We sell parts for radio-controlled cars and small robots through our own web shop. We need a standard-size digital servo with metal gears, which turns a horn to the angle that a receiver asks for. Owners fit it into brackets they already have. Returns come from stripped gears, motors burnt by a jammed linkage, sloppy steering and knocks in the post, so it must survive all of these. It is used dry, and we make no waterproof claim.

It must fit these:
- a plate opening of 41 × 20.5 mm, with screws on a 49 × 10 mm pattern through 4.5 mm rubber grommets
- the shaft 10 mm from the end of the body where the lead leaves
- horns with a 25-tooth, 5.9 mm spline and an M3 screw, usually 20 mm long
- a three-way JR plug and 6 to 8.4 V supply, with neutral at a 1,500 µs pulse

The maker is a small-drive firm with moulding, die casting, presses, CNC turning and milling, gear cutting, heat treatment and electronics assembly. It has outside suppliers for sintered, extruded, forged and rubber parts, motors, bearings and sensors.

| Need | Target |
|---|---|
| Volume | 50,000 a year |
| Factory cost | 8 euros at most |
| Stall torque at 8.4 V | 1.5 N m (15 kg cm) |
| Torque held for long, still air at 25 °C | 0.5 N m |
| Speed at 8.4 V, no load | 60° in 0.08 s |
| Travel under command | at least 160° |
| Play at the horn, motor held | 1.5° at most |
| Supply current, peak | 4 A at most |
| Mass with lead | 70 g at most |
| Depth below the mounting face | 30 mm at most |
| Height overall, with shaft | 48 mm at most |
| Projection beyond the body at the lead | 6 mm at most |
| Drop in its parcel | 1 m |

---

I start with the motor, because torque, speed and cost meet there. Sixty degrees in 0.08 s is 750°/s, or 125 rpm. A brushed iron-core motor, 16 mm across and 18 mm long, runs 37,000 rpm at 8.4 V and gives 2.1 mN m per ampere. A coreless motor would start faster and a brushless one would last longer, but the first costs more and the second needs a third half-bridge as well. At 8 euros for the whole servo I take the iron core.

The controller allows full pulses, so speed allows a ratio of at most 37,000 / 125 = 296. With pulses of 90% at most, the 258 to 1 chosen below would take 0.078 s at steady speed and leave only 2 ms for starting. I limit the motor to 3.8 A. At 80% gear efficiency, torque then asks for at least 1.5 / (3.8 × 0.0021 × 0.8) = 235. The ratio has to lie between the two.

## 258 to 1 in a 20 mm wide box

Three meshes would need 6.4 to 1 each. With a 10-tooth pinion of module 0.3, that makes a 64-tooth wheel of 19.2 mm pitch diameter. The 20.5 mm opening, less two 1.2 mm walls, leaves 18.1 mm. So I use four meshes: 10:50, 12:48 and 12:48 in module 0.3, and 13:42 in module 0.4, which multiply to 258.

In single file their centres add up to 9 + 9 + 9 + 11 = 38 mm, and with the end gears' radii the row is over 48 mm long, in a 41 mm opening. I fold the train instead. The first and third gears share a centre pin, and the second gear turns on an outer pin straight above the motor. This works because 10:50 and 12:48 both add up to 60 teeth and so have the same 9 mm centres. Motor and output are then only 20 mm apart. The fold costs height, but the spline still ends at 43.1 mm.

The motor's pinion now stands where the outer pin wants its foot. I put a tower over it, with a window through which the first wheel reaches the pinion. The second wheel becomes a cup that turns over the tower, with its teeth on the brim.

At stall the last mesh carries 1.5 N m / 8.4 mm = 179 N along the teeth. On the third pinion, with 3.1 mm of shared face and a form factor of about 0.35, that is 179 / (3.1 × 0.4 × 0.35) = 410 MPa at the root, and a tenth more at the full current limit. Free-cutting brass yields near 300 MPa. The output gear, the third gear and both middle pinions are therefore case-hardened 16MnCr5. The first two wheels and the motor pinion see about 20 N or less at their teeth and stay in brass, which needs no hardening.

The small gears are hobbed. The output gear has teeth, spline and a blind slot in one piece, so it is metal injection moulded, and its bearing seats, thread and stop hole are machined afterwards.

The centre pin is 1.99 mm thick and spans 9.8 mm between its bushes. The last mesh pushes with 190 N, which bends it to 190 × 5.5 × 4.3 / 9.8 / 0.77 = 600 MPa. A soft pin would stay bent, so both pins are hardened bearing steel.

The output shaft runs in two bought MR106 ball bearings, 8.2 mm apart. With 75 N on a 20 mm horn at mid-spline, the upper one carries 113 N from the horn and up to 55 N from the teeth. Its static rating is about 0.2 kN.

## What holds the axes

An aluminium deck would hold the gear centres best. But the deck needs a tower with a window, a hollow bearing post and a keyed sensor seat, and milling these 50,000 times a year does not suit the price, and a die casting would still need its seats machined. I mould the deck and both covers in PA6-GF30. The mass limit agrees: the three mouldings weigh about 10 g, would weigh about 20 g in aluminium, and would take 62 g to 72 g.

The price of moulding is scatter. I ask for each axis seat within a 0.11 mm zone, with the mould steel trimmed after the first shots. Two such seats typically scatter the centres by 0.08 mm, which takes 2 × 0.08 × tan 20° = 0.06 mm of backlash. The module 0.3 meshes have 0.055 mm, and the gears' play on their pins makes up the rest. The last mesh has only 0.03 mm, because its backlash shows most at the horn. Two keys, with 0.02 mm of play a side, locate the top cover on the deck close to that mesh.

## Heat and current

Holding 0.5 N m takes 0.5 / (258 × 0.8 × 0.0021) = 1.15 A. The warm winding then loses about 2.3 W. Through a 1.4 mm plastic wall around the motor, with 0.3 W/m K over about 490 mm² of seat, that would cost another 22 K. So the middle of the case is 6063 aluminium with a bored motor seat and thermal paste. Its section is constant, so it is extruded and sawn, then faced, rebated, bored and anodised.

A jammed linkage is the return I fear most. A shunt measures the current, and after 2 s of stall the controller falls back to 1.2 A. A thermistor beside a motor tab lowers it further from 80 °C. At the 3.8 A limit the motor takes 3.8² × 1.3 = 19 W, or 3.1 A from a 6 V supply before the bridge's losses.

Without a fuse, a shorted bridge could set the lead on fire. The supply therefore enters the board through a 4 A chip fuse, which carries the 3.5 A of a stall and the 3.8 A of a run-up. At 8 A it opens within 5 s. In that time the copper of each supply wire, which takes 3.4 W and stores 1.1 J/K per metre, warms by about 15 K.

A potentiometer under the deck measures the angle. A magnetic sensor would not wear, but it needs a magnet and a second board. The shaft rises through the bearing post into a squeezed TPU insert in the output gear. The controller keeps within 90° each way. At 95° a steel pin in the gear meets posts in the top cover, where 1.5 N m / 6.2 mm = 242 N presses on about 2 × 2.25 mm, or 54 MPa.

The board lies flat under the motor, soldered to its tabs. Its other end is a tongue held in the rubber grommet, through which the three-wire lead leaves. In a knock, steps in the bottom cover catch the board after 0.3 mm. Three thin wires with a service loop run up to the potentiometer, and no wire crosses the moving joint.

## Closing it up

The potentiometer is screwed under the deck. The first gear slides in sideways through the tower's window, with 0.25 mm clear above and below, and the centre pin drops through it. The motor comes up from below onto a peg that sets its polarity, and two M1.6 screws hold it. Then follow the second gear, the output gear, the third gear, grease and the top cover.

The aluminium case slides over the motor. Board, grommet and bottom cover close the end, and four 2 × 30 mm screws clamp the whole stack from below. With those screws out the top cover lifts off, so an owner can change the upper three gears without soldering. Changing the motor means unsoldering the board.

## Against the brief

- **Stall torque:** to be tested. I calculate 1.65 N m, and 1.5 if gear friction is 40% higher.
- **Torque held for long:** to be tested. I estimate 100 °C in the winding and, with 2.75 W from winding and board at about 19 K/W, 25 + 2.75 × 19 = 77 °C on the case, which is too hot to touch and leaves little room before the controller cuts the current back at 80 °C. The label warns of the hot case. Before release a long hold must show that the thermistor beside the motor tab stays below 80 °C too. If it doesn't, the case must shed more heat, or the cut-back must start higher, as far as the winding's rating allows.
- **Speed:** missed from rest. 37,000 / 258 gives 0.070 s at steady speed, which leaves 10 ms for starting. I estimate the iron core at 4 g and 10 mm across, or 5 × 10⁻⁸ kg m². At 3.8 A it then needs at least 5 × 10⁻⁸ × 3,870 / 0.008 = 24 ms to reach full speed, and half of that is lost, which makes 0.082 s at best. The 12 ms lost is more than the 10 ms left, so the servo needs a coreless motor, at a higher price, which the model doesn't have. Its run-up must be timed before release.
- **Travel:** not shown. The controller's limits are 180° apart, but a receiver usually asks for only about 60° each way, so the pulses that command 160° have yet to be fixed.
- **Play:** to be tested. I estimate 1° at nominal centres, and wide centres at the last mesh can add 0.4°. Close centres can make that mesh run tight, so the mouldings are gauged.
- **Peak current:** to be tested, about 3.5 A in a stall at 6 V. With full pulses the run-up can draw the motor's whole 3.8 A, so the scatter of the current limit must be checked against 4 A.
- **Mass:** met, 62 g.
- **Depth:** met, 26.6 mm. A motor 4 mm longer would have broken this limit.
- **Height:** met, 43.1 mm.
- **Fit:** met. The body is 40.5 × 20.2 mm, and the hole pattern, shaft position, spline, thread and plug are as given.
- **Supply range and neutral:** to be tested; neutral is stored in the controller at the final test.
- **Lead projection:** met, 4.1 mm. The lead end has to go into the opening first, at a tilt.
- **Parcel drop and jammed linkage:** to be tested.
- **Stripped gears and wear:** not shown. A crash can load the horn beyond stall, and the model has no clutch to limit that. The shock on teeth, pins and stop posts must be worked out, and play measured again after a life test.
- **Volume:** not shown. The moulds and dies suit 50,000 a year, but seven hobbed gears a servo make 350,000, whose machine hours must be set against the maker's capacity.
- **Cost:** not costed. The iron-core motor, moulded deck, extruded case and potentiometer serve it. Parts and assembly have to be priced against the 8 euros, with the coreless motor.

I accept two more weak spots. Only the lead has a seal, and without a brake only friction and the motor's cogging hold the horn when the power is off.

design.py (build123d, millimetres) builds the pieces and their assembly, and ends with product, the parts list, where each made piece names the folder of its shop programs. Its other words: bodies: what moves as one, the first standing still; joins: how the copies of a body hold; joints: a tree, each at 0 in the pose drawn; flexible: thin and springy; stops: copies that meet at the end of a range; couples: gears, screws, belts and cables; cables: drawn only; order: each copy with the way it comes from, and how far; show: about six seconds of the product at work; part_of: the larger machine; in_place: wound, tied or threaded where it sits; yearly: how many are made in a year; spec: the ratings, loads, sizes and flows of such a product; drives: what moves each axis; tools: tool points with their payload; tolerances: datums, sizes and fits that matter, by piece. Part 1 of 2:

FILE: design.py
"""Standard-size digital servo with metal gears: 15 kg cm, and 0.07 s for 60 degrees at steady speed, at 8.4 V.

The servo's own frame: x along the case toward the lead, z up the output shaft from the bottom face.
Sizes named Z_ are levels in that frame."""
from collections import namedtuple
from math import acos, cos, pi, radians, sin, tan

from build123d import *


# Case
LENGTH, WIDTH, CORNER_R = 40.5, 20.2, 0.4
WALL = 1.2
SIDE_DRAFT, DRAFT = 0.5, 1
Z_SCREW_SEAT, Z_CASE, Z_DECK, Z_COVER = 2.1, 5.5, 20.3, 26.6
SCREW_X, SCREW_Y = 18, 7.8
SCREW_D, SCREW_L, SCREW_HOLE, SCREW_PILOT = 2, 30, 2.2, 1.7
CORNERS = [(sx * SCREW_X, sy * SCREW_Y) for sx in (1, -1) for sy in (1, -1)]
SKIRT, COLUMN_R = 1.7, 2.1  # wall and screw columns of deck and bottom cover
RIM, REBATE, LIP_H, LIP_PLAY = 0.8, 1, 0.8, 0.1  # lips nest in both ends of the middle case
LEAD_IN, PILOT_PLAY = 0.3, 0.03

# Gear train, 258 : 1; the pinion is shifted out and the wheel in by as many modules
Mesh = namedtuple("Mesh", "module pinion wheel shift")
MOTOR_MESH = Mesh(0.3, 10, 50, 0.4)
MIDDLE_MESH, OUTPUT_MESH = Mesh(0.3, 12, 48, 0.3), Mesh(0.4, 13, 42, 0.3)
PRESSURE_ANGLE, BACKLASH, TOOTH_CHAMFER = 20, 0.015, 0.15  # each tooth of the pinions and the output gear is thinner by the backlash
WHEEL_BACKLASH, SEAT_POSITION = 0.04, 0.11  # the hobbed wheels' teeth are thinner still, for the zone that each axis's moulded seat lies in
ROOT_FILLET = 0.15  # of the output gear's teeth
OUTPUT_X = LENGTH / 2 - 10
CENTRE_X = OUTPUT_X - OUTPUT_MESH.module * (OUTPUT_MESH.pinion + OUTPUT_MESH.wheel) / 2
MOTOR_X = CENTRE_X - MIDDLE_MESH.module * (MIDDLE_MESH.pinion + MIDDLE_MESH.wheel) / 2
TRAVEL, STOP_ANGLE = 90, 95  # each way from neutral: the controller's limit, and the hard stop beyond it
PIN_BORE, PIN_PLAY, PIN_CHAMFER, END_PLAY = 2, 0.01, 0.15, 0.1  # each gear floats three end plays, and still passes the next by 0.2
GEAR_BORE = 2.02  # reamed over the bushes' size, for the quench and the grease
CENTRE_PIN_L, OUTER_PIN_L = 13, 7.5
BUSH_SEAT, BUSH_PRESS, BUSH_H = 4, 0.04, 1.7  # knurled
MOTOR_PINION_H, MIDDLE_PINION_H, THIRD_PINION_H = 2.2, 3.8, 5.7
FIRST_WHEEL_H, SECOND_WHEEL_H, THIRD_WHEEL_H = 1.2, 1.5, 1.8
PINION_PROUD, KEY_PRESS = 0.1, 0.04  # a pinion's end is the gear's thrust face
MIDDLE_STUB, THIRD_STUB = 3.8, 5.5  # a pinion's teeth are turned down to this in its wheel, which stops on the shoulder
MIDDLE_STUB_L, THIRD_STUB_L = FIRST_WHEEL_H + PINION_PROUD, THIRD_WHEEL_H + PINION_PROUD
MIDDLE_PILOT, THIRD_PILOT = 3.2, 4.7  # bores that the wheels' keyways are broached from
CUP_D, CUP_BORE, CUP_H, CUP_ROOF = 10.4, 8, 5.2, FIRST_WHEEL_H

# Bottom cover
Z_BEVEL, BEVEL_ANGLE, BEVEL_R = 2.7, 20, 1
RECESS_X, RECESS_Y, RECESS_R = 15, 4.7, 2
Z_STEP = 3.4

# Middle case
CASE_H = Z_DECK - Z_CASE
CASE_WALL, CHANNEL_D, CHANNEL_BLOCK, CASE_FILLET, REBATE_R = 1.4, 2.4, 2.4, 0.4, 1.6
SEAT_D, SEAT_STOCK, SEAT_WALL, SEAT_BACK, SEAT_HORN = 16.1, 0.25, 1.4, 6.5, 5

# Gear deck
Z_FLOOR, Z_MOTOR, MOTOR_PAD_W = 25, 22.7, 4
Z_UNDER_FLOOR = Z_FLOOR - WALL
GEAR_ROOM_R, UPSTAND_T, UPSTAND_H, UPSTAND_RELIEF = 8.9, 1, 2.2, 0.2
KEY_X, KEY_W, KEY_T, KEY_H, KEY_PLAY = (OUTPUT_X + CENTRE_X) / 2, 2.5, 0.8, 1.5, 0.02
TOWER_D, TOWER_DRAFT, WINDOW_X, WINDOW_L, WINDOW_W, Z_WINDOW = 7.4, 3, 1, 3.1, 7.4, 28.4
FIRST_GEAR_LIFT = 1.55  # it slides in midway between the deck's rim and the window's roof
PEG_PLAY, PEG_H = 0.05, 1.2
BUSH_BOSS_D, BUSH_PROUD = 6.4, 0.2
POST_BORE, POST_RIB, WHEEL_ROOM = 3.5, 0.9, 0.25

# Top cover
EAR_SPAN, EAR_T, EAR_R = 56, 2.5, 2
MOUNT_X, MOUNT_Y, MOUNT_D, MOUNT_SLOT = 49, 10, 4.5, 2.7  # standard servo mount, 49 x 10
RIB_T, RIB_L, RIB_H = 1, 6, 1.5
BLEND, FOOT_BLEND, WAIST_R = 0.25, 0.4, 4
Z_SHOULDER, Z_BULGE, Z_HOOD, Z_PAD, Z_BOSS, Z_CROWN = 35.3, 37, 37.3, 37.7, 38.5, 38.8
HOOD_W, HOOD_X, HOOD_R, BULGE_R = 18.4, -15, 9.9, 7.6
PAD_X, PIN_PAD_R, BOSS_D, CROWN_D, SHAFT_HOLE = -1.4, 2.1, 13.2, 11.4, 6.3
LABEL_L, LABEL_W, LABEL_R, LABEL_T, LABEL_GAP = 10.5, 16.5, 1.5, 0.15, 0.2
LABEL_X = (HOOD_X + PAD_X) / 2
PILOT_DEPTH = 6.5
STOP_POST_L, STOP_POST_W, STOP_POST_Y, Z_STOP_POST, CRADLE_DEPTH, CRADLE_R = 3.8, 3.7, 7.15, 32.6, 0.7, 1.05

# Output gear: 25T servo spline, 5.9 across, with M3 for the horn screw
SPLINE_D, SPLINE_ROOT, SPLINE_TEETH, SPLINE_LAND, SPLINE_L, Z_TIP = 5.9, 5.4, 25, 0.2, 4.8, 43.1
HORN_THREAD, HORN_THREAD_L, HORN_DRILL, HORN_DRILL_L = 3, 5, 2.5, 6.5
BEARING_BORE, BEARING_D, BEARING_H = 6, 10, 2.5  # MR106
BEARING_PRESS, COVER_PRESS = 0.005, 0.06  # the outer rings are pressed into the gear and into the top cover
POST_PLAY, JOURNAL_PLAY = 0.02, 0.01  # the inner rings slide on, so no press acts through the balls
INNER_RING_D, OUTER_RING_BORE, SHOULDER_D, RELIEF = 7.1, 8.9, 6.8, 0.3
Z_LOWER_BEARING, Z_TEETH, TEETH_H, Z_UPPER_BEARING, SHAFT_END_PLAY = 27.1, 29.1, 3.2, 35.3, 0.1
HUB_D, SLOT_L, SLOT_W, SLOT_DEPTH = 12.6, 5.2, 3.6, 2
INSERT_SQUEEZE = 0.2  # across the drive insert, outside and inside
STOP_R, STOP_D, STOP_L, STOP_PROUD, STOP_GROOVE = 6.2, 2, 5, 2.7, 0.2

# Motor
MOTOR_D, MOTOR_L, MOTOR_SHAFT, MOTOR_SHAFT_L, MOTOR_KNURL = 16, 18, 1.5, 4.5, 0.06
MOTOR_BOSS_D, MOTOR_BOSS_H, MOTOR_CAP, MOTOR_TAIL = 5, 0.8, 2.5, 0.3
MOTOR_SCREW_Y, MOTOR_SCREW_D, MOTOR_SCREW_L, MOTOR_SCREW_HOLE, MOTOR_THREAD_L = 5.5, 1.6, 4, 1.8, 3
TAB_Y, TAB_W, TAB_T, TAB_L, TAB_HOLE = 5.5, 1.3, 0.4, 2, 1.5

# Potentiometer
POT_SIDE, POT_H, POT_LUG_T, POT_LUG_R, POT_COLLAR_D, POT_COLLAR_H = 9, 5.2, 0.8, 1.7, 4.6, 0.8
POT_SHAFT_D, POT_SHAFT_L, POT_BLADE_L, POT_BLADE_T = 3, 13.2, 2.1, 2
POT_SCREW_Y, POT_SCREW_D, POT_SCREW_L, POT_PILOT, POT_BOSS_D = 6.6, 1.7, 6, 1.4, 3.5
Z_POT, POT_PILOT_DEPTH, POT_WEB_W, POT_WEB = 18.5, 5.7, 3.8, 1
POT_KEY_L, POT_KEY_W = 3.1, 1.2
POT_TAG_PITCH, POT_TAG_Y, POT_TAG_L, POT_WIRE_D = 2.5, -3.2, 2, 0.8
LOOP_R, LOOP_Y = 2.6, 5

# Board
BOARD_L, BOARD_W, BOARD_T, BOARD_R, BOSS_HOLE = 31, 15.8, 1, 1, 4
TONGUE_L, TONGUE_W, TONGUE_R = 2, 6, 0.5
LEAD_PAD_X, LEAD_PAD_PITCH, POT_PAD_Y, WIRE_HOLE = 12.7, 2, -6.2, 0.9
Z_BOARD = Z_MOTOR - MOTOR_L - BOARD_T  # it is soldered flat against the motor's brush cap

# Lead, grommet, plug and tie
WIRE_D = 1.4
Z_LEAD = Z_BOARD + BOARD_T + WIRE_D / 2
NOTCH_W, NOTCH_H, NECK_SQUEEZE = 5.6, 2.6, 0.3  # the closed case squeezes the grommet onto the lead
FLANGE_W, FLANGE_H, FLANGE_T = 7.4, 4.4, 0.9
GRIP_L, GRIP_W, GRIP_H, GRIP_SQUEEZE = 2.5, 8.2, 5.2, 0.2  # the grommet's inner end, which holds the board's tongue
NOSE_L, NOSE_W, NOSE_H, NOSE_TAPER = 3.2, 6.3, 3.5, 8  # the tip keeps a wall that fills
PLUG_L, PLUG_W, PLUG_T, PLUG_PITCH = 14.5, 8, 2.7, 2.54  # JR servo plug, for 0.64 square pins
PLUG_AT, PLUG_ANGLE = (42.6, -24), 73
CONTACT_SIDE, CONTACT_START, CONTACT_L, CONTACT_PIN = 1.7, 3, 10.5, 0.64
TIE_AT, TIE_ANGLE, TIE_W, TIE_T = (36.6, -40.4), 60, 2.6, 0.25
TIE_KNOT, TIE_TAILS = (-4.6, 4.2, 3), [(-11.8, 10.6, 7), (7, 7.6, 6)]

# Levels that follow from the stack of gears
Z_DECK_BUSH = Z_FLOOR + BUSH_PROUD - BUSH_H
Z_FIRST = Z_DECK_BUSH + BUSH_H + END_PLAY
Z_THIRD = Z_FIRST + MIDDLE_PINION_H + END_PLAY
Z_GEARS_TOP = Z_THIRD + THIRD_PINION_H
Z_SECOND = Z_GEARS_TOP - MIDDLE_PINION_H
Z_COVER_BUSH = Z_GEARS_TOP + END_PLAY
Z_PINS_TOP = Z_DECK_BUSH + CENTRE_PIN_L

UP = (Align.CENTER, Align.CENTER, Align.MIN)
DOWN = (Align.CENTER, Align.CENTER, Align.MAX)
FROM_LEFT = (Align.MIN, Align.CENTER)


def lean(height, angle):
    return height * tan(radians(angle))


def tip_d(module, teeth, shift):
    return module * (teeth + 2 + 2 * shift)


def tooth_gaps(module, teeth, shift, thinning=BACKLASH, root_fillet=0):
    """The gaps between involute teeth, with a tooth on +x."""
    angle, pitch_r = radians(PRESSURE_ANGLE), module * teeth / 2
    base_r, root_r = pitch_r * cos(angle), pitch_r - module * (1.25 - shift)
    start_r, end_r = max(base_r, root_r + root_fillet), tip_d(module, teeth, shift) / 2 + 0.1 * module
    thickness = module * (pi / 2 + 2 * shift * tan(angle)) - thinning

    def flank(r, side):
        roll = acos(min(base_r / r, 1))
        half_gap = pi / teeth - thickness / (2 * pitch_r) - (tan(angle) - angle) + (tan(roll) - roll)
        return r * cos(half_gap), side * r * sin(half_gap)

    with BuildSketch() as gap:
        with BuildLine():
            for side in (1, -1):
                ThreePointArc(*[flank(r, side) for r in (start_r, (2 * start_r + end_r) / 3, end_r)])
            Polyline(flank(end_r, 1), (end_r + module, 0), flank(end_r, -1))
            if root_fillet:
                x, y = flank(start_r, 1)
                floor = {side: (x - root_fillet, side * (y - root_fillet)) for side in (1, -1)}
                Line(*floor.values())
                for side in (1, -1):
                    TangentArc(floor[side], flank(start_r, side), tangent=(0, side))
            else:
                Polyline(*[flank(r, side) for r, side in dict.fromkeys([(start_r, 1), (root_r, 1), (root_r, -1), (start_r, -1)])])
        make_face()
    with BuildSketch() as gaps:
        with PolarLocations(0, teeth, start_angle=180 / teeth):
            add(gap.sketch)
    return gaps.sketch


def pinion_gaps(mesh, thinning=BACKLASH):
    return tooth_gaps(mesh.module, mesh.pinion, mesh.shift, thinning)


def wheel_gaps(mesh):
    return tooth_gaps(mesh.module, mesh.wheel, -mesh.shift, WHEEL_BACKLASH)


def output_gaps():
    """The output gear's teeth are moulded, with roots as round as a hob leaves them on the other gears."""
    return tooth_gaps(OUTPUT_MESH.module, OUTPUT_MESH.wheel, -OUTPUT_MESH.shift, root_fillet=ROOT_FILLET)


def pinion_d(mesh):
    return tip_d(mesh.module, mesh.pinion, mesh.shift)


def wheel_d(mesh):
    return tip_d(mesh.module, mesh.wheel, -mesh.shift)


def pinion_seat(mesh, stub, pilot):
    """The toothed hole in a wheel that its pinion's stub is pressed through."""
    gaps = pinion_gaps(mesh, BACKLASH + KEY_PRESS)
    with BuildSketch() as seat:
        Circle((stub - KEY_PRESS) / 2)
        add(gaps, mode=Mode.SUBTRACT)
        Circle(pilot / 2)
    return seat.sketch


def seat(diameter, depth, lead_in=LEAD_IN):
    """A flat-bottomed bore, down from z = 0, with a chamfered mouth."""
    with BuildPart() as bore:
        Cylinder(diameter / 2, depth, align=DOWN)
        Cone(diameter / 2, diameter / 2 + lead_in, lead_in, align=DOWN)
    return bore.part


def lips():
    """Four straight lips that nest in a rebate of the middle case."""
    with BuildSketch() as ring:
        Rectangle(LENGTH - 2 * (RIM + LIP_PLAY), WIDTH - 2 * (RIM + LIP_PLAY))
        Rectangle(LENGTH - 2 * SKIRT, WIDTH - 2 * SKIRT, mode=Mode.SUBTRACT)
        with Locations(*CORNERS):
            Rectangle(2 * COLUMN_R + 1, 2 * COLUMN_R + 1, mode=Mode.SUBTRACT)
    return ring.sketch


def make_bottom_cover():
    side_h, column_h = Z_CASE - Z_BEVEL, Z_CASE - Z_SCREW_SEAT
    with BuildPart() as cover:
        # Side walls and bevelled base, cut back at the corners for the screw heads
        with BuildSketch(Plane.XY.offset(Z_CASE)):
            RectangleRounded(LENGTH, WIDTH, CORNER_R)
        extrude(amount=-side_h, taper=SIDE_DRAFT)
        inset = 2 * lean(side_h, SIDE_DRAFT)
        with BuildSketch(Plane.XY.offset(Z_BEVEL)):
            RectangleRounded(LENGTH - inset, WIDTH - inset, CORNER_R - inset / 2)
        with BuildSketch():
            RectangleRounded(LENGTH - 2 * lean(Z_BEVEL, BEVEL_ANGLE), WIDTH - 2 * lean(Z_BEVEL, BEVEL_ANGLE), 2 * BEVEL_R)
        loft()
        fillet(cover.edges().group_by(Axis.Z)[0], BEVEL_R)
        with BuildSketch():
            with GridLocations(2 * RECESS_X + 10, 2 * RECESS_Y + 10, 2, 2):
                RectangleRounded(10, 10, RECESS_R)
        extrude(amount=Z_SCREW_SEAT, taper=DRAFT, mode=Mode.SUBTRACT)
        # Room for the board, which the four corner steps catch in a knock, and for the parts under it
        with BuildSketch(Plane.XY.offset(Z_CASE)):
            Rectangle(LENGTH - 2 * SKIRT, WIDTH - 2 * SKIRT)
        extrude(amount=Z_STEP - Z_CASE, mode=Mode.SUBTRACT)
        with BuildSketch(Plane.XY.offset(Z_STEP)):
            with Locations(*CORNERS):
                Circle(COLUMN_R)
        extrude(amount=Z_CASE - Z_STEP, taper=DRAFT)
        with BuildSketch(Plane.XY.offset(Z_STEP)):
            Rectangle(2 * (RECESS_X - WALL), WIDTH - 2 * SKIRT)
            Rectangle(LENGTH - 2 * SKIRT, 2 * (RECESS_Y - WALL))
        extrude(amount=WALL - Z_STEP, taper=DRAFT, mode=Mode.SUBTRACT)
        extrude(Plane.XY.offset(Z_CASE) * lips(), amount=LIP_H)
        outer_edges = [e for e in cover.edges().group_by(Axis.Z)[-1] if max(abs(e.center().X) - LENGTH / 2, abs(e.center().Y) - WIDTH / 2) > -RIM - 2 * LIP_PLAY]
        chamfer(outer_edges, LEAD_IN)
        # Screw holes, the notch for the grommet and the bed of its inner end
        with BuildSketch(Plane.XY.offset(Z_CASE)):
            with Locations(*CORNERS):
                Circle(SCREW_HOLE / 2 + lean(column_h, DRAFT))
        extrude(amount=-column_h, taper=DRAFT, mode=Mode.SUBTRACT)
        with Locations((LENGTH / 2 - SKIRT / 2, 0, Z_LEAD - NOTCH_H / 2)):
            Box(2 * SKIRT, NOTCH_W, NOTCH_H, align=UP, mode=Mode.SUBTRACT)
        with Locations((LENGTH / 2 - SKIRT - GRIP_L / 2 - LEAD_IN, 0, Z_LEAD)):
            Box(GRIP_L + 2 * LEAD_IN, GRIP_W + 2 * LIP_PLAY, GRIP_H, mode=Mode.SUBTRACT)
    return cover.part


def case_section():
    """The extruded section: a tube with four open screw channels and a C-shaped seat for the motor."""
    inner_l, inner_w = LENGTH - 2 * CASE_WALL, WIDTH - 2 * CASE_WALL
    with BuildSketch() as rooms:
        Rectangle(inner_l, inner_w)
        with Locations((-inner_l / 2, 0)):
            Rectangle(inner_l / 2 + MOTOR_X + SEAT_BACK, inner_w, align=FROM_LEFT, mode=Mode.SUBTRACT)
        with Locations((MOTOR_X, 0)):
            Circle(SEAT_D / 2 + SEAT_WALL, mode=Mode.SUBTRACT)
        with GridLocations(2 * SCREW_X, 2 * SCREW_Y, 2, 2):
            Rectangle(2 * CHANNEL_BLOCK, 2 * CHANNEL_BLOCK, mode=Mode.SUBTRACT)
        with Locations((-inner_l / 2, 0)):
            Rectangle(inner_l / 2 + MOTOR_X - SEAT_HORN, 2 * (SCREW_Y - CHANNEL_BLOCK), align=FROM_LEFT)
        with Locations((MOTOR_X, 0)):
            Circle(SEAT_D / 2 - SEAT_STOCK)
        with Locations(*CORNERS):
            Circle(CHANNEL_D / 2)
        with GridLocations(2 * SCREW_X, 2 * SCREW_Y - CHANNEL_D, 2, 2):
            Rectangle(inner_l - 2 * SCREW_X, CHANNEL_D)
        fillet(rooms.vertices().filter_by(lambda v: sharp(rooms.sketch, v)), CASE_FILLET)
    with BuildSketch() as section:
        RectangleRounded(LENGTH, WIDTH, CORNER_R)
        add(rooms.sketch, mode=Mode.SUBTRACT)
    return section.sketch


def sharp(sketch, vertex):
    """Whether two edges of a sketch meet there at an angle."""
    at = Vector(vertex)
    ways = [edge % end for edge in sketch.edges() for end in (0, 1) if (edge @ end - at).length < 1e-5]
    return ways[0].cross(ways[1]).length > 0.1


def make_middle_case():
    with BuildPart() as case:
        extrude(case_section(), amount=CASE_H)
        with Locations((MOTOR_X, 0)):
            Cylinder(SEAT_D / 2, CASE_H, align=UP, mode=Mode.SUBTRACT)
        with BuildSketch(Plane.XY, Plane.XY.offset(CASE_H - REBATE)):
            RectangleRounded(LENGTH - 2 * RIM, WIDTH - 2 * RIM, REBATE_R)
        extrude(amount=REBATE, mode=Mode.SUBTRACT)
        with Locations((LENGTH / 2, 0, Z_LEAD - Z_CASE)):
            Box(2 * CASE_WALL, NOTCH_W, NOTCH_H, mode=Mode.SUBTRACT)
    return case.part


def keyed_collar(play=0):
    """The potentiometer's pilot, whose key lets it in one way round only."""
    with BuildSketch(mode=Mode.PRIVATE) as collar:
        Circle(POT_COLLAR_D / 2 + play)
        Rectangle(POT_KEY_L + play, POT_KEY_W + 2 * play, align=FROM_LEFT)
    return collar.sketch


def make_gear_deck():
    def at(z):
        return Plane.XY.offset(z - Z_DECK)

    room_x, room_l = (OUTPUT_X + MOTOR_X) / 2, OUTPUT_X - MOTOR_X - 2 * UPSTAND_RELIEF
    well_r, z_tower = GEAR_ROOM_R - UPSTAND_T, Z_SECOND - 2 * END_PLAY
    with BuildPart() as deck:
        with BuildSketch():
            RectangleRounded(LENGTH, WIDTH, CORNER_R)
        extrude(amount=Z_COVER - Z_DECK, taper=SIDE_DRAFT)
        # Hollow underside with four screw columns and the lips
        with BuildSketch():
            Rectangle(LENGTH - 2 * SKIRT, WIDTH - 2 * SKIRT)
        extrude(amount=Z_UNDER_FLOOR - Z_DECK, taper=DRAFT, mode=Mode.SUBTRACT)
        with BuildSketch(at(Z_UNDER_FLOOR)):
            with Locations(*CORNERS):
                Circle(COLUMN_R)
        extrude(amount=Z_DECK - Z_UNDER_FLOOR, taper=DRAFT)
        extrude(lips(), amount=-LIP_H)
        outer_edges = [e for e in deck.edges().group_by(Axis.Z)[0] if max(abs(e.center().X) - LENGTH / 2, abs(e.center().Y) - WIDTH / 2) > -RIM - 2 * LIP_PLAY]
        chamfer(outer_edges, LEAD_IN)
        # Two upstands lead the top cover on before it meets the pins. Their flanks set it across the case, and their ends are relieved
        with BuildSketch(at(Z_COVER)):
            with Locations((room_x, 0)):
                SlotCenterToCenter(room_l, 2 * (GEAR_ROOM_R - PILOT_PLAY))
        extrude(amount=UPSTAND_H, taper=DRAFT)
        chamfer(deck.edges().group_by(Axis.Z)[-1], LEAD_IN)
        with Locations((room_x, 0, Z_COVER - Z_DECK)):
            Box(room_l - 2 * UPSTAND_T, WIDTH, UPSTAND_H, align=UP, mode=Mode.SUBTRACT)
        with BuildSketch(at(Z_FLOOR)):
            with Locations((room_x, 0)):
                SlotCenterToCenter(room_l, 2 * well_r)
        extrude(amount=Z_COVER + UPSTAND_H - Z_FLOOR, mode=Mode.SUBTRACT)
        # Notches for the cover's keys, which set it lengthwise beside the last mesh
        with Locations((KEY_X, 0, Z_FLOOR - Z_DECK)):
            Box(KEY_W + 2 * KEY_PLAY, 2 * (GEAR_ROOM_R + LIP_PLAY), Z_COVER - Z_FLOOR, align=UP, mode=Mode.SUBTRACT)
        # Pad that the motor is screwed to, and the boss of the centre pin's bush
        with BuildSketch(at(Z_UNDER_FLOOR)):
            with Locations((MOTOR_X, 0)):
                Rectangle(MOTOR_PAD_W, WIDTH - SKIRT)
                Circle(TOWER_D / 2)
            with Locations((MOTOR_X - MOTOR_SCREW_Y / 2, 0)):
                SlotCenterToCenter(MOTOR_SCREW_Y, MOTOR_SCREW_D + WALL)
            with Locations((CENTRE_X, 0)):
                Circle(BUSH_BOSS_D / 2)
        extrude(amount=Z_MOTOR - Z_UNDER_FLOOR)
        with Locations((CENTRE_X, 0, Z_FLOOR - Z_DECK)):
            add(seat(BUSH_SEAT, BUSH_H - BUSH_PROUD), mode=Mode.SUBTRACT)
        # A peg in the motor's third hole clocks it, and so fixes its polarity
        with Locations((MOTOR_X - MOTOR_SCREW_Y, 0, Z_MOTOR - Z_DECK - PEG_H)):
            add(pin(MOTOR_SCREW_D - PEG_PLAY, PEG_H + LEAD_IN, LEAD_IN))
        # Tower for the outer pin; the motor pinion turns in its foot, which is open toward the first wheel
        with BuildSketch(at(Z_FLOOR)):
            with Locations((MOTOR_X, 0)):
                Circle(TOWER_D / 2)
        extrude(amount=z_tower - Z_FLOOR, taper=TOWER_DRAFT)
        with BuildSketch(at(Z_MOTOR)):
            with Locations((MOTOR_X + WINDOW_X, 0)):
                Rectangle(WINDOW_L, WINDOW_W, align=FROM_LEFT)
        extrude(amount=Z_WINDOW - Z_MOTOR, taper=SIDE_DRAFT, mode=Mode.SUBTRACT)
        with BuildSketch(at(Z_MOTOR)):
            with Locations((MOTOR_X, 0)):
                Circle(MOTOR_BOSS_D / 2 + PILOT_PLAY)
        extrude(amount=Z_WINDOW - Z_MOTOR, taper=SIDE_DRAFT, mode=Mode.SUBTRACT)
        with Locations((MOTOR_X, 0, z_tower - Z_DECK)):
            add(seat(PIN_BORE, z_tower - Z_PINS_TOP + OUTER_PIN_L), mode=Mode.SUBTRACT)
        # Hollow post for the lower bearing, with its shoulder and three ribs
        with BuildSketch(at(Z_FLOOR)):
            with Locations((OUTPUT_X, 0)):
                Rectangle(POST_RIB, 2 * well_r + 0.6)
                Rectangle(well_r + 0.3, POST_RIB, align=FROM_LEFT)
        extrude(amount=Z_COVER - Z_FLOOR)
        with BuildSketch(at(Z_FLOOR)):
            with Locations((OUTPUT_X, 0)):
                Circle(INNER_RING_D / 2)
            with Locations((CENTRE_X, 0)):
                Circle(wheel_d(MOTOR_MESH) / 2 + WHEEL_ROOM, mode=Mode.SUBTRACT)
        extrude(amount=Z_LOWER_BEARING - Z_FLOOR)
        with Locations((OUTPUT_X, 0, Z_LOWER_BEARING - Z_DECK)):
            Cylinder((BEARING_BORE - POST_PLAY) / 2, BEARING_H, align=UP)
        chamfer(deck.edges().filter_by_position(Axis.Z, *[Z_LOWER_BEARING + BEARING_H - Z_DECK + d for d in (-0.01, 0.01)]).filter_by_position(Axis.X, 0, LENGTH), LEAD_IN)
        with BuildSketch(at(Z_UNDER_FLOOR)):
            with Locations((OUTPUT_X, 0)):
                Circle(POST_BORE / 2)
        extrude(amount=Z_LOWER_BEARING + BEARING_H - Z_UNDER_FLOOR, taper=DRAFT, mode=Mode.SUBTRACT)
        # Keyed seat for the potentiometer's collar, and two bosses that are webbed to the walls
        with BuildSketch(at(Z_UNDER_FLOOR)):
            with Locations((OUTPUT_X, 0)):
                add(keyed_collar(PILOT_PLAY))
        extrude(amount=POT_COLLAR_H, mode=Mode.SUBTRACT)
        with BuildSketch(at(Z_UNDER_FLOOR)):
            with Locations(*[(OUTPUT_X, side * (POT_SCREW_Y + POT_WEB / 2)) for side in (1, -1)]):
                RectangleRounded(POT_WEB_W, POT_WEB_W + POT_WEB, WALL)
        extrude(amount=Z_DECK - Z_UNDER_FLOOR, taper=DRAFT)
        pot_screws = [(OUTPUT_X, side * POT_SCREW_Y) for side in (1, -1)]
        with BuildSketch():
            with Locations(*pot_screws):
                Circle(POT_BOSS_D / 2)
        extrude(amount=Z_POT - Z_DECK, taper=DRAFT)
        with BuildSketch(at(Z_POT)):
            with Locations(*pot_screws):
                Circle(POT_PILOT / 2 + lean(POT_PILOT_DEPTH / 2, SIDE_DRAFT))
        extrude(amount=POT_PILOT_DEPTH, taper=SIDE_DRAFT, mode=Mode.SUBTRACT)
        # Holes for the motor's screws and the case screws
        with Locations(*[(MOTOR_X, side * MOTOR_SCREW_Y, Z_MOTOR - Z_DECK) for side in (1, -1)]):
            Cylinder(MOTOR_SCREW_HOLE / 2, Z_FLOOR - Z_MOTOR, align=UP, mode=Mode.SUBTRACT)
        with BuildSketch():
            with Locations(*CORNERS):
                Circle(SCREW_HOLE / 2 + lean(Z_COVER - Z_DECK, SIDE_DRAFT))
        extrude(amount=Z_COVER - Z_DECK, taper=SIDE_DRAFT, mode=Mode.SUBTRACT)
    return deck.part


def blended_boss(diameter, height):
    """A round boss with a broken top edge and a blend at its foot."""
    foot_r = diameter / 2 + 2 * FOOT_BLEND
    with BuildPart() as boss:
        with BuildSketch(Plane.XZ) as profile:
            Polygon((0, -BLEND), (foot_r, -BLEND), (foot_r, 0), (diameter / 2, 0), (diameter / 2 - lean(height, DRAFT), height), (0, height), align=None)
            fillet(profile.vertices().group_by(Axis.Y)[1].sort_by(Axis.X)[0], FOOT_BLEND)
            fillet(profile.vertices().group_by(Axis.Y)[-1].sort_by(Axis.X)[-1], BLEND)
        revolve(axis=Axis.Z)
    return boss.part


def ear_blends():
    """The blend where each ear meets the end wall."""
    wall_x = LENGTH / 2 - lean(EAR_T + FOOT_BLEND, SIDE_DRAFT)
    with BuildPart() as blends:
        with BuildSketch(Plane.XZ):
            with Locations((wall_x, EAR_T)):
                Rectangle(2 * FOOT_BLEND, 2 * FOOT_BLEND)
            with Locations((wall_x + FOOT_BLEND, EAR_T + FOOT_BLEND)):
                Circle(FOOT_BLEND, mode=Mode.SUBTRACT)
        extrude(amount=WIDTH / 2 - CORNER_R - LIP_PLAY, both=True)
        mirror(about=Plane.YZ)
    return blends.part


def ear_ribs():
    """One round-backed rib on each ear, which runs out toward the tip."""
    foot, top = LENGTH / 2 + RIB_L, LENGTH / 2 - SKIRT / 2
    crest = EAR_T + RIB_H * (foot - top) / RIB_L
    with BuildPart() as ribs:
        with BuildSketch(Plane.XZ):
            Polygon((top, 0), (foot, 0), (foot, EAR_T), (top, crest), align=None)
        extrude(amount=RIB_T / 2, both=True)
        fillet(ribs.faces().sort_by(Axis.Z)[-1].edges().group_by(SortBy.LENGTH)[-1], 0.4 * RIB_T)
        mirror(about=Plane.YZ)
    return ribs.part


def make_top_cover():
    def at(z):
        return Plane.XY.offset(z - Z_COVER)

    room_x, room_l = (OUTPUT_X + MOTOR_X) / 2, OUTPUT_X - MOTOR_X
    z_ceiling, z_roof = Z_SHOULDER - WALL, Z_HOOD - WALL
    with BuildPart() as cover:
        # Body and ears
        with BuildSketch():
            RectangleRounded(EAR_SPAN, WIDTH, EAR_R)
        extrude(amount=EAR_T, taper=SIDE_DRAFT)
        with BuildSketch(Plane.XY.offset(EAR_T)):
            RectangleRounded(LENGTH - 2 * lean(EAR_T, SIDE_DRAFT), WIDTH - 2 * lean(EAR_T, SIDE_DRAFT), CORNER_R)
        extrude(amount=Z_SHOULDER - Z_COVER - EAR_T, taper=SIDE_DRAFT)
        fillet(cover.edges().group_by(Axis.Z)[-1], BLEND)
        with BuildSketch(Plane.XY.offset(EAR_T)):
            with GridLocations(MOUNT_X, MOUNT_Y, 2, 2):
                Circle(MOUNT_D / 2)
            with GridLocations(EAR_SPAN, MOUNT_Y, 2, 2):
                Rectangle(EAR_SPAN - MOUNT_X, MOUNT_SLOT)
        extrude(amount=-EAR_T, mode=Mode.SUBTRACT)
        add(ear_blends())
        add(ear_ribs())
        # Gear hood, the bulge over the second gear, label pad and stepped shaft boss
        with BuildSketch(at(Z_SHOULDER - 2 * BLEND)) as hood:
            with Locations((HOOD_X, 0)):
                Rectangle(OUTPUT_X - HOOD_X, HOOD_W, align=FROM_LEFT)
            with Locations((OUTPUT_X, 0)):
                Circle(HOOD_R)
            fillet(hood.vertices().group_by(Axis.X)[1], WAIST_R)
            fillet(hood.vertices().group_by(Axis.X)[0], CORNER_R)
        extrude(amount=Z_HOOD - Z_SHOULDER + 2 * BLEND)
        fillet(cover.edges().group_by(Axis.Z)[-1], BLEND)
        with BuildSketch(at(Z_SHOULDER)) as pad:
            with Locations((HOOD_X, 0)):
                Rectangle(PAD_X - HOOD_X, HOOD_W, align=FROM_LEFT)
            with Locations((CENTRE_X, 0)):
                Circle(PIN_PAD_R)
            fillet(pad.vertices().group_by(Axis.X)[0], CORNER_R)
        extrude(amount=Z_PAD - Z_SHOULDER)
        fillet(cover.edges().group_by(Axis.Z)[-1], BLEND)
        with Locations((MOTOR_X, 0, Z_SHOULDER - Z_COVER)):
            add(blended_boss(2 * BULGE_R, Z_BULGE - Z_SHOULDER))
        with BuildSketch(at(Z_PAD)):
            with Locations((LABEL_X, 0)):
                RectangleRounded(LABEL_L + 2 * LABEL_GAP, LABEL_W + 2 * LABEL_GAP, CORNER_R)
        extrude(amount=-LABEL_GAP, mode=Mode.SUBTRACT)
        with Locations((OUTPUT_X, 0, Z_HOOD - Z_COVER)):
            add(blended_boss(BOSS_D, Z_BOSS - Z_HOOD))
        with Locations((OUTPUT_X, 0, Z_BOSS - Z_COVER)):
            Cylinder(CROWN_D / 2, Z_CROWN - Z_BOSS, align=UP)
        # Gear room
        with BuildSketch():
            with Locations((room_x, 0)):
                SlotCenterToCenter(room_l, 2 * GEAR_ROOM_R)
        extrude(amount=z_ceiling - Z_COVER, taper=SIDE_DRAFT, mode=Mode.SUBTRACT)
        with BuildSketch(at(z_ceiling)):
            with Locations((HOOD_X + WALL, 0)):
                Rectangle(OUTPUT_X - HOOD_X - WALL, HOOD_W - 2 * WALL, align=FROM_LEFT)
            with Locations((OUTPUT_X, 0)):
                Circle(HOOD_R - WALL)
            with Locations((room_x, 0)):
                SlotCenterToCenter(room_l, 2 * (HOOD_R - WALL), mode=Mode.INTERSECT)
        extrude(amount=z_roof - z_ceiling, mode=Mode.SUBTRACT)
        # Seats for the bearing and the two bushes
        with BuildSketch(at(z_roof)):
            with Locations((OUTPUT_X, 0)):
                Circle(BEARING_D / 2 + WALL)
        extrude(amount=Z_UPPER_BEARING - z_roof, taper=DRAFT)
        with BuildSketch(at(z_roof)):
            with Locations((CENTRE_X, 0), (MOTOR_X, 0)):
                Circle(BUSH_BOSS_D / 2)
        extrude(amount=Z_COVER_BUSH + BUSH_PROUD - z_roof, taper=DRAFT)
        with Locations(Location((OUTPUT_X, 0, Z_UPPER_BEARING - Z_COVER), (180, 0, 0))):
            add(seat(BEARING_D - COVER_PRESS, BEARING_H), mode=Mode.SUBTRACT)
        with Locations((OUTPUT_X, 0, Z_UPPER_BEARING + BEARING_H - Z_COVER)):
            Cylinder(OUTER_RING_BORE / 2, 2 * END_PLAY, align=UP, mode=Mode.SUBTRACT)
            Cylinder(SHAFT_HOLE / 2, Z_CROWN - Z_UPPER_BEARING - BEARING_H, align=UP, mode=Mode.SUBTRACT)
        with Locations(*[Location((x, 0, Z_COVER_BUSH + BUSH_PROUD - Z_COVER), (180, 0, 0)) for x in (CENTRE_X, MOTOR_X)]):
            add(seat(BUSH_SEAT, BUSH_H - BUSH_PROUD), mode=Mode.SUBTRACT)
        # Two posts, rooted in roof and wall, take the output gear's pin in a cradle over all its height
        pin_x, pin_y = OUTPUT_X + STOP_R * cos(radians(STOP_ANGLE)), STOP_R * sin(radians(STOP_ANGLE))
        cradle_x = pin_x - STOP_D / 2
        with BuildSketch(at(z_roof)):
            with Locations(*[(cradle_x + CRADLE_DEPTH - STOP_POST_L, side * STOP_POST_Y) for side in (1, -1)]):
                Rectangle(STOP_POST_L, STOP_POST_W, align=FROM_LEFT)
            with Locations(*[(cradle_x + CRADLE_R, side * pin_y) for side in (1, -1)]):
                Circle(CRADLE_R, mode=Mode.SUBTRACT)
        extrude(amount=Z_STOP_POST - z_roof)
        # Two keys run down the side walls and on into the deck's notches
        with BuildSketch() as keys:
            with Locations(*[(KEY_X, side * (GEAR_ROOM_R - KEY_T / 2)) for side in (1, -1)]):
                Rectangle(KEY_W, KEY_T)
        extrude(amount=z_ceiling - Z_COVER, taper=-SIDE_DRAFT)
        extrude(keys.sketch, amount=-KEY_H)
        chamfer(cover.edges().group_by(Axis.Z)[0].filter_by(Axis.Y), LEAD_IN)
        # Pilot holes for the case screws
        with BuildSketch():
            with Locations(*CORNERS):
                Circle(SCREW_PILOT / 2)
        extrude(amount=PILOT_DEPTH, taper=SIDE_DRAFT, mode=Mode.SUBTRACT)
    return cover.part


def make_label():
    with BuildPart() as label:
        with BuildSketch():
            RectangleRounded(LABEL_L, LABEL_W, LABEL_R)
        extrude(amount=LABEL_T)
    return label.part


def grommet_core():
    """The way for the lead, and under its inner end the pocket that pinches the board's tongue."""
    inner_end = Plane.YZ.offset(-SKIRT - GRIP_L)
    with BuildPart() as core:
        with BuildSketch(inner_end):
            SlotOverall(3 * WIRE_D, WIRE_D)
        extrude(amount=GRIP_L + SKIRT + FLANGE_T + NOSE_L)
        with BuildSketch(inner_end):
            with Locations((0, Z_BOARD + BOARD_T / 2 - Z_LEAD)):
                Rectangle(TONGUE_W - GRIP_SQUEEZE, BOARD_T - GRIP_SQUEEZE)
            with Locations((0, -WIRE_D / 2)):
                Rectangle(3 * WIRE_D, WIRE_D)
        extrude(amount=BOARD_L / 2 + TONGUE_L - (LENGTH / 2 - SKIRT - GRIP_L))
    return core.part


def make_grommet():
    """Its origin lies on the case's end face, and the lead runs along x. It carries the board's free end, and hands a pull on the lead to the case."""
    with BuildPart() as grommet:
        with BuildSketch(Plane.YZ):
            RectangleRounded(FLANGE_W, FLANGE_H, 0.6)
        extrude(amount=FLANGE_T)
        fillet(grommet.edges().group_by(Axis.X)[-1], FOOT_BLEND)
        with BuildSketch(Plane.YZ):
            Rectangle(NOTCH_W + NECK_SQUEEZE, NOTCH_H + NECK_SQUEEZE)
        extrude(amount=-SKIRT)
        with BuildSketch(Plane.YZ.offset(-SKIRT)):
            RectangleRounded(GRIP_W, GRIP_H, 0.6)
        extrude(amount=-GRIP_L)
        with BuildSketch(Plane.YZ.offset(FLANGE_T)):
            RectangleRounded(NOSE_W, NOSE_H, 1.4)
        extrude(amount=NOSE_L, taper=NOSE_TAPER)
        add(grommet_core(), mode=Mode.SUBTRACT)
    return grommet.part


def output_profile():
    """Radius and height of the output gear's turned blank, from the hub's lower edge round to the spline's end."""
    tip_r, c = wheel_d(OUTPUT_MESH) / 2, TOOTH_CHAMFER
    teeth, shoulder, tip = (z - Z_LOWER_BEARING for z in (Z_TEETH, Z_UPPER_BEARING - SHAFT_END_PLAY, Z_TIP))
    face, spline, journal_r = teeth + TEETH_H, tip - SPLINE_L, (BEARING_BORE - JOURNAL_PLAY) / 2
    return [(HUB_D / 2 - c, 0), (HUB_D / 2, c), (HUB_D / 2, teeth), (tip_r - c, teeth), (tip_r, teeth + c), (tip_r, face - c), (tip_r - c, face),
            (SHOULDER_D / 2, face), (SHOULDER_D / 2, shoulder), (journal_r, shoulder), (journal_r, spline - LEAD_IN),
            (SPLINE_D / 2, spline), (SPLINE_D / 2, tip - LEAD_IN), (SPLINE_D / 2 - LEAD_IN, tip)]


def spline_gaps():
    """The 25 V-shaped grooves of the spline."""
    depth, pitch = (SPLINE_D - SPLINE_ROOT) / 2, pi * SPLINE_D / SPLINE_TEETH
    floor, mouth = SPLINE_LAND / 4, (pitch - SPLINE_LAND) / 2
    beyond = mouth + (mouth - floor) * 0.06 / depth
    with BuildSketch() as gaps:
        with PolarLocations(SPLINE_ROOT / 2, SPLINE_TEETH, start_angle=180 / SPLINE_TEETH):
            Polygon((0, -floor), (depth + 0.06, -beyond), (depth + 0.06, beyond), (0, floor), align=None)
    return gaps.sketch


def make_output_gear():
    tip, face = Z_TIP - Z_LOWER_BEARING, Z_TEETH + TEETH_H - Z_LOWER_BEARING
    with BuildPart() as gear:
        with BuildSketch(Plane.XZ):
            Polygon((0, 0), *output_profile(), (0, tip), align=None)
        revolve(axis=Axis.Z)
        extrude(Plane.XY.offset(face) * output_gaps(), amount=-TEETH_H, mode=Mode.SUBTRACT)
        extrude(Plane.XY.offset(tip) * spline_gaps(), amount=-SPLINE_L, mode=Mode.SUBTRACT)
        # Seat of the lower bearing, relieved for its inner ring, and the slot for the drive insert
        with Locations(Location((0, 0, 0), (180, 0, 0))):
            add(seat(BEARING_D - BEARING_PRESS, BEARING_H), mode=Mode.SUBTRACT)
        Cylinder(OUTER_RING_BORE / 2, BEARING_H + RELIEF, align=UP, mode=Mode.SUBTRACT)
        with BuildSketch(Plane.XY.offset(BEARING_H + RELIEF)):
            SlotOverall(SLOT_L, SLOT_W)
        extrude(amount=SLOT_DEPTH, mode=Mode.SUBTRACT)
        # Thread for the horn screw, and the stop pin's hole
        with Locations((0, 0, tip)):
            CounterSinkHole(HORN_THREAD / 2, HORN_THREAD / 2 + 0.2, HORN_THREAD_L, 90)
            Hole(HORN_DRILL / 2, HORN_DRILL_L)
        with Locations((STOP_R, 0, face)):
            Cylinder(STOP_D / 2, STOP_L - STOP_PROUD, align=DOWN, mode=Mode.SUBTRACT)
    return gear.part


def make_drive_insert():
    """Squeezed between the output gear's slot and the potentiometer's blade, it turns the one with the other without play."""
    with BuildPart() as insert:
        with BuildSketch():
            SlotOverall(SLOT_L, SLOT_W + INSERT_SQUEEZE)
        extrude(amount=SLOT_DEPTH)
        chamfer(insert.edges().group_by(Axis.Z)[-1], LEAD_IN)
        extrude(blade_hole(), amount=SLOT_DEPTH, mode=Mode.SUBTRACT)
        chamfer(insert.faces().sort_by(Axis.Z)[0].inner_wires()[0].edges(), LEAD_IN)
    return insert.part


def blade_hole():
    with BuildSketch() as hole:
        Circle(POT_SHAFT_D / 2)
        Rectangle(POT_SHAFT_D, POT_BLADE_T - INSERT_SQUEEZE, mode=Mode.INTERSECT)
    return hole.sketch


def pinion_profile(mesh, height, stub=0, stub_l=0):
    """Radius and height along the outside of a pinion's blank; the stub is at the top."""
    tip_r, c = pinion_d(mesh) / 2, TOOTH_CHAMFER
    end_r = stub / 2 or tip_r
    shoulder = [(tip_r, height - stub_l), (end_r, height - stub_l)] if stub else []
    return [(tip_r - c, 0), (tip_r, c), *shoulder, (end_r, height - c), (end_r - c, height)]


def pinion(mesh, height, bore, stub=0, stub_l=0):
    with BuildPart() as gear:
        with BuildSketch(Plane.XZ):
            Polygon((bore / 2, 0), *pinion_profile(mesh, height, stub, stub_l), (bore / 2, height), align=None)
        revolve(axis=Axis.Z)
        extrude(pinion_gaps(mesh), amount=height, mode=Mode.SUBTRACT)
    return gear.part


def make_motor_pinion():
    """It is pressed on until the ram meets the shaft's end."""
    return pinion(MOTOR_MESH, MOTOR_PINION_H, MOTOR_SHAFT)


def make_middle_pinion():
    return pinion(MIDDLE_MESH, MIDDLE_PINION_H, GEAR_BORE, MIDDLE_STUB, MIDDLE_STUB_L)


def make_third_pinion():
    return pinion(OUTPUT_MESH, THIRD_PINION_H, GEAR_BORE, THIRD_STUB, THIRD_STUB_L)


def flat_wheel(mesh, height, seat):
    with BuildPart() as wheel:
        Cylinder(wheel_d(mesh) / 2, height, align=UP)
        extrude(wheel_gaps(mesh), amount=height, mode=Mode.SUBTRACT)
        extrude(seat, amount=height, mode=Mode.SUBTRACT)
    return wheel.part


def make_first_wheel():
    return flat_wheel(MOTOR_MESH, FIRST_WHEEL_H, pinion_seat(MIDDLE_MESH, MIDDLE_STUB, MIDDLE_PILOT))


def make_third_wheel():
    return flat_wheel(MIDDLE_MESH, THIRD_WHEEL_H, pinion_seat(OUTPUT_MESH, THIRD_STUB, THIRD_PILOT))


def make_second_wheel():
    """A cup that covers the deck's tower, with the teeth on its brim."""
    with BuildPart() as wheel:
        Cylinder(wheel_d(MIDDLE_MESH) / 2, SECOND_WHEEL_H, align=UP)
        Cylinder(CUP_D / 2, CUP_H, align=UP)
        chamfer(wheel.edges().group_by(Axis.Z)[-1], LEAD_IN)
        Cylinder(CUP_BORE / 2, CUP_H - CUP_ROOF, align=UP, mode=Mode.SUBTRACT)
        extrude(wheel_gaps(MIDDLE_MESH), amount=SECOND_WHEEL_H, mode=Mode.SUBTRACT)
        extrude(pinion_seat(MIDDLE_MESH, MIDDLE_STUB, MIDDLE_PILOT), amount=CUP_H, mode=Mode.SUBTRACT)
    return wheel.part


def pin(diameter, length, point=PIN_CHAMFER):
    with BuildPart() as rod:
        Cylinder(diameter / 2, length, align=UP)
        chamfer(rod.edges().filter_by(GeomType.CIRCLE), point)
    return rod.part


def make_centre_pin():
    return pin(PIN_BORE - PIN_PLAY, CENTRE_PIN_L)


def make_outer_pin():
    return pin(PIN_BORE - PIN_PLAY, OUTER_PIN_L)


def make_stop_pin():
    """Three rolled grooves raise ridges that grip its hole."""
    with BuildPart() as grooved:
        add(pin(STOP_D, STOP_L))
        with BuildSketch():
            with PolarLocations(STOP_D / 2, 3):
                Rectangle(STOP_GROOVE, STOP_GROOVE, rotation=45)
        extrude(amount=STOP_L, mode=Mode.SUBTRACT)
    return grooved.part


def make_pin_bush():
    with BuildPart() as bush:
        Cylinder((BUSH_SEAT + BUSH_PRESS) / 2, BUSH_H, align=UP)
        Cylinder(PIN_BORE / 2, BUSH_H, align=UP, mode=Mode.SUBTRACT)
        chamfer(bush.edges().filter_by(GeomType.CIRCLE), PIN_CHAMFER)
    return bush.part


LEAD_PADS = [(LEAD_PAD_X, k * LEAD_PAD_PITCH) for k in (1, 0, -1)]  # ground, supply, signal
POT_PADS = [(OUTPUT_X + k * POT_TAG_PITCH, POT_PAD_Y) for k in (-1, 0, 1)]  # ground, wiper, 3.3 V
MOTOR_PADS = [(MOTOR_X, side * TAB_Y) for side in (-1, 1)]


def board_outline():
    """The tongue at the lead's end goes into the grommet."""
    with BuildSketch(mode=Mode.PRIVATE) as outline:
        RectangleRounded(BOARD_L, BOARD_W, BOARD_R)
        Rectangle(BOARD_L / 2 + TONGUE_L, TONGUE_W, align=FROM_LEFT)
        fillet(outline.vertices().filter_by_position(Axis.Y, -TONGUE_W / 2 - TONGUE_R, TONGUE_W / 2 + TONGUE_R), TONGUE_R)
    return outline.sketch


def make_control_board():
    """The chips' side is +z; it is fitted facing the bottom cover."""
    with BuildPart() as board:
        with BuildSketch():
            add(board_outline())
            with Locations(*[(x, -y) for x, y in LEAD_PADS + POT_PADS]):
                Circle(WIRE_HOLE / 2, mode=Mode.SUBTRACT)
            with Locations(*MOTOR_PADS):
                Circle(TAB_HOLE / 2, mode=Mode.SUBTRACT)
            with Locations((MOTOR_X, 0)):
                Circle(BOSS_HOLE / 2, mode=Mode.SUBTRACT)
        extrude(amount=BOARD_T)
    return board.part


def make_motor_case():
    """Can, brush cap and solder tabs; the front face lies on z = 0. With its plain third hole on -x, the plus tab is on -y."""
    with BuildPart() as motor:
        Cylinder(MOTOR_D / 2, MOTOR_L - MOTOR_CAP, align=DOWN)
        fillet(motor.edges().group_by(Axis.Z)[-1], 0.6)
        chamfer(motor.edges().group_by(Axis.Z)[0], PIN_CHAMFER)
        with Locations((0, 0, MOTOR_CAP - MOTOR_L)):
            Cylinder(MOTOR_D / 2 - 0.2, MOTOR_CAP, align=DOWN)
        Cylinder(BOSS_HOLE / 2 - 0.2, MOTOR_L + MOTOR_BOSS_H, align=DOWN)
        Cylinder(MOTOR_BOSS_D / 2, MOTOR_BOSS_H, align=UP)
        with Locations((0, TAB_Y, -MOTOR_L), (0, -TAB_Y, -MOTOR_L)):
            Box(TAB_W, TAB_T, TAB_L, align=DOWN)
        with Locations((0, MOTOR_SCREW_Y), (0, -MOTOR_SCREW_Y), (-MOTOR_SCREW_Y, 0)):
            Cylinder(MOTOR_SCREW_D / 2, MOTOR_THREAD_L, align=DOWN, mode=Mode.SUBTRACT)
        with Locations((0, 0, MOTOR_BOSS_H)):
            Cylinder(MOTOR_SHAFT / 2 + 0.03, MOTOR_L + 2 * MOTOR_BOSS_H, align=DOWN, mode=Mode.SUBTRACT)
    return motor.part


def make_motor_rotor():
    """The shaft is knurled for the pinion; its tail stands out behind, and rests on the anvil while that is pressed on."""
    with BuildPart() as rotor:
        with Locations((0, 0, MOTOR_SHAFT_L)):
            Cylinder(MOTOR_SHAFT / 2, MOTOR_SHAFT_L + MOTOR_L + MOTOR_BOSS_H + MOTOR_TAIL, align=DOWN)
            Cylinder((MOTOR_SHAFT + MOTOR_KNURL) / 2, MOTOR_PINION_H, align=DOWN)
        ends = rotor.edges().filter_by(GeomType.CIRCLE).sort_by(Axis.Z)
        chamfer([ends[0], ends[-1]], PIN_CHAMFER)
    return rotor.part


def make_potentiometer_body():
    """The faces of its two lugs lie on z = 0."""
    with BuildPart() as pot:
        with BuildSketch():
            RectangleRounded(POT_SIDE, POT_SIDE, 0.8)
            SlotCenterToCenter(2 * POT_SCREW_Y, 2 * POT_LUG_R, rotation=90)
            with Locations((0, POT_SCREW_Y), (0, -POT_SCREW_Y)):
                Circle(POT_SCREW_D / 2 + 0.1, mode=Mode.SUBTRACT)
        extrude(amount=-POT_LUG_T)
        with BuildSketch():
            RectangleRounded(POT_SIDE, POT_SIDE, 0.8)
        extrude(amount=POT_H)
        extrude(keyed_collar(), amount=POT_H + POT_COLLAR_H)
        Cylinder(POT_SHAFT_D / 2 + 0.03, POT_H + POT_COLLAR_H, align=UP, mode=Mode.SUBTRACT)
        with Locations((0, POT_TAG_Y, -POT_LUG_T)):
            with GridLocations(POT_TAG_PITCH, 1, 3, 1):
                Box(1, 0.3, POT_TAG_L, align=DOWN)
    return pot.part

def make_potentiometer_shaft():
    with BuildPart() as shaft:
        Cylinder(POT_SHAFT_D / 2, POT_SHAFT_L, align=UP)
        with Locations((0, 0, POT_SHAFT_L)):
            with GridLocations(1, POT_BLADE_T + 1, 1, 2):
                Box(POT_SHAFT_D, 1, POT_BLADE_L, align=DOWN, mode=Mode.SUBTRACT)
        chamfer(shaft.edges().group_by(Axis.Z)[-1], LEAD_IN)
    return shaft.part


def make_bearing_inner_ring():
    with BuildPart() as ring:
        Cylinder(INNER_RING_D / 2, BEARING_H, align=UP)
        Cylinder(BEARING_BORE / 2, BEARING_H, align=UP, mode=Mode.SUBTRACT)
        chamfer(ring.edges().filter_by(GeomType.CIRCLE).sort_by(SortBy.RADIUS)[:2], PIN_CHAMFER)
    return ring.part


def make_bearing_outer_ring():
    with BuildPart() as ring:
        Cylinder(BEARING_D / 2, BEARING_H, align=UP)
        chamfer(ring.edges().filter_by(GeomType.CIRCLE), PIN_CHAMFER)
        Cylinder(INNER_RING_D / 2 + 0.03, BEARING_H, align=UP, mode=Mode.SUBTRACT)
        with Locations((0, 0, 0), (0, 0, BEARING_H)):
            Cylinder(OUTER_RING_BORE / 2, 2 * RELIEF, mode=Mode.SUBTRACT)
    return ring.part


def pan_head_screw(diameter, length, head_d, head_h, point):
    """A cross-recessed screw; the face under its head lies on z = 0."""
    with BuildPart() as screw:
        Cylinder(head_d / 2, head_h, align=UP)
        fillet(screw.edges().group_by(Axis.Z)[-1], head_h / 2)
        Cylinder(diameter / 2, length - point, align=DOWN)
        with Locations((0, 0, -length)):
            Cone(max(diameter / 2 - point, diameter / 10), diameter / 2, point, align=UP)
        with BuildSketch(Plane.XY.offset(head_h)):
            Rectangle(diameter, diameter / 4)
            Rectangle(diameter / 4, diameter)
        extrude(amount=-0.6 * head_h, mode=Mode.SUBTRACT)
    return screw.part


def make_case_screw():
    return pan_head_screw(SCREW_D, SCREW_L, 3.8, 1.66, 1.6)


def make_motor_screw():
    return pan_head_screw(MOTOR_SCREW_D, MOTOR_SCREW_L, 3.2, 1.3, 0.2)


def make_potentiometer_screw():
    return pan_head_screw(POT_SCREW_D, POT_SCREW_L, 3.2, 1.41, 1.36)


def make_plug_housing():
    """The wires enter at x = 0; the three ways lie along z, and two bevelled corners key the plug."""
    with BuildPart() as plug:
        with BuildSketch(Plane.YZ) as outline:
            Rectangle(PLUG_T, PLUG_W)
            chamfer(outline.vertices().group_by(Axis.X)[0], 0.5)
        extrude(amount=PLUG_L)
        with BuildSketch(Plane.YZ):
            with GridLocations(1, PLUG_PITCH, 1, 3):
                Rectangle(CONTACT_SIDE, CONTACT_SIDE)
        extrude(amount=CONTACT_START + CONTACT_L, mode=Mode.SUBTRACT)
        with BuildSketch(Plane.YZ):
            with GridLocations(1, PLUG_PITCH, 1, 3):
                Rectangle(1, 1)
        extrude(amount=PLUG_L, mode=Mode.SUBTRACT)
        with Locations(*[(PLUG_L / 2 + 1, PLUG_T / 2, k * PLUG_PITCH) for k in (-1, 0, 1)]):
            Box(3, PLUG_T - CONTACT_SIDE, CONTACT_SIDE - 0.2, mode=Mode.SUBTRACT)
    return plug.part


def make_plug_contact():
    with BuildPart() as contact:
        with BuildSketch(Plane.YZ):
            Rectangle(CONTACT_SIDE, CONTACT_SIDE)
        extrude(amount=CONTACT_L)
        with BuildSketch(Plane.YZ.offset(CONTACT_L)):
            Rectangle(CONTACT_PIN, CONTACT_PIN)
        extrude(amount=-6.5, mode=Mode.SUBTRACT)
    return contact.part


def make_twist_tie():
    """A band round the four runs of the lead, a twisted knot and two tails."""
    across = Vector(sin(radians(TIE_ANGLE)), -cos(radians(TIE_ANGLE)), 0)
    along = Vector(cos(radians(TIE_ANGLE)), sin(radians(TIE_ANGLE)), 0)
    inner_w, inner_h, knot = 4 * WIRE_D + 0.2, 3 * WIRE_D + 0.2, Vector(TIE_KNOT)
    root = across * -(inner_w / 2 + 0.4) + Vector(0, 0, WIRE_D)
    with BuildPart() as tie:
        with BuildSketch(Plane((0, 0, 0), across, -along)):
            RectangleRounded(inner_w + 2 * TIE_T, inner_h + 2 * TIE_T, 0.6 + TIE_T)
        extrude(amount=TIE_W / 2, both=True)
        with BuildSketch(Plane(root, z_dir=knot - root)):
            Circle(0.8)
        extrude(amount=(knot - root).length + 0.6)
        for tail in TIE_TAILS:
            way = Vector(tail) - knot
            with BuildSketch(Plane(knot, way.cross(Vector(-0.3, -0.6, 0.7)), way)):
                Rectangle(TIE_W, TIE_T)
            extrude(amount=way.length)
        with BuildSketch(Plane((0, 0, 0), across, -along)):
            RectangleRounded(inner_w, inner_h, 0.6)
        extrude(amount=2 * TIE_W, both=True, mode=Mode.SUBTRACT)
    return tie.part


SERVO = Location((0, 0, WIDTH / 2), (90, 0, 0))
PLUG = Location((*PLUG_AT, WIDTH / 2), (0, 0, PLUG_ANGLE))
HALF_TOOTH = 180 / MIDDLE_MESH.pinion
MOTOR_TURN = (180 - HALF_TOOTH * MOTOR_MESH.wheel) / MOTOR_MESH.pinion


def place(x, y, z, turn=0, flip=False):
    """A place in the servo's own frame."""
    return SERVO * Location((x, y, z), (180 * flip, 0, turn))


def point(x, y, z):
    return list(place(x, y, z).position)


if __name__ == "__main__":
    bush, middle_pinion, contact = make_pin_bush(), make_middle_pinion(), make_plug_contact()
    inner_ring, outer_ring = make_bearing_inner_ring(), make_bearing_outer_ring()
    case_screw, motor_screw, pot_screw = make_case_screw(), make_motor_screw(), make_potentiometer_screw()
    assembly = Compound(children=[
        place(0, 0, Z_DECK) * make_gear_deck(),  # Gear deck-1
        place(0, 0, Z_CASE) * make_middle_case(),  # Middle case-1
        place(0, 0, 0) * make_bottom_cover(),  # Bottom cover-1
        place(0, 0, Z_COVER) * make_top_cover(),  # Top cover-1
        place(LABEL_X, 0, Z_PAD - LABEL_GAP) * make_label(),  # Label-1
        *[place(x, y, Z_SCREW_SEAT, flip=True) * case_screw for x, y in CORNERS],  # Case screw
        place(CENTRE_X, 0, Z_DECK_BUSH) * bush,  # Pin bush-1
        place(CENTRE_X, 0, Z_COVER_BUSH) * bush,  # Pin bush-2
        place(MOTOR_X, 0, Z_COVER_BUSH) * bush,  # Pin bush-3
        place(CENTRE_X, 0, Z_PINS_TOP - CENTRE_PIN_L) * make_centre_pin(),  # Centre pin-1
        place(MOTOR_X, 0, Z_PINS_TOP - OUTER_PIN_L) * make_outer_pin(),  # Outer pin-1
        place(MOTOR_X, 0, Z_MOTOR) * make_motor_case(),  # Motor case-1
        place(MOTOR_X, 0, Z_MOTOR) * make_motor_rotor(),  # Motor rotor-1
        *[place(MOTOR_X, side * MOTOR_SCREW_Y, Z_FLOOR) * motor_screw for side in (1, -1)],  # Motor screw
        place(MOTOR_X, 0, Z_MOTOR + MOTOR_SHAFT_L - MOTOR_PINION_H, MOTOR_TURN) * make_motor_pinion(),  # Motor pinion-1
        place(CENTRE_X, 0, Z_FIRST + PINION_PROUD, HALF_TOOTH) * make_first_wheel(),  # First wheel-1
        place(CENTRE_X, 0, Z_FIRST + MIDDLE_PINION_H, HALF_TOOTH, flip=True) * middle_pinion,  # Middle pinion-1
        place(MOTOR_X, 0, Z_SECOND + PINION_PROUD + CUP_ROOF - CUP_H, HALF_TOOTH) * make_second_wheel(),  # Second wheel-1
        place(MOTOR_X, 0, Z_GEARS_TOP, HALF_TOOTH, flip=True) * middle_pinion,  # Middle pinion-2
        place(CENTRE_X, 0, Z_GEARS_TOP - PINION_PROUD - THIRD_WHEEL_H, 180) * make_third_wheel(),  # Third wheel-1
        place(CENTRE_X, 0, Z_THIRD, 180) * make_third_pinion(),  # Third pinion-1
        place(OUTPUT_X, 0, Z_LOWER_BEARING) * make_output_gear(),  # Output gear-1
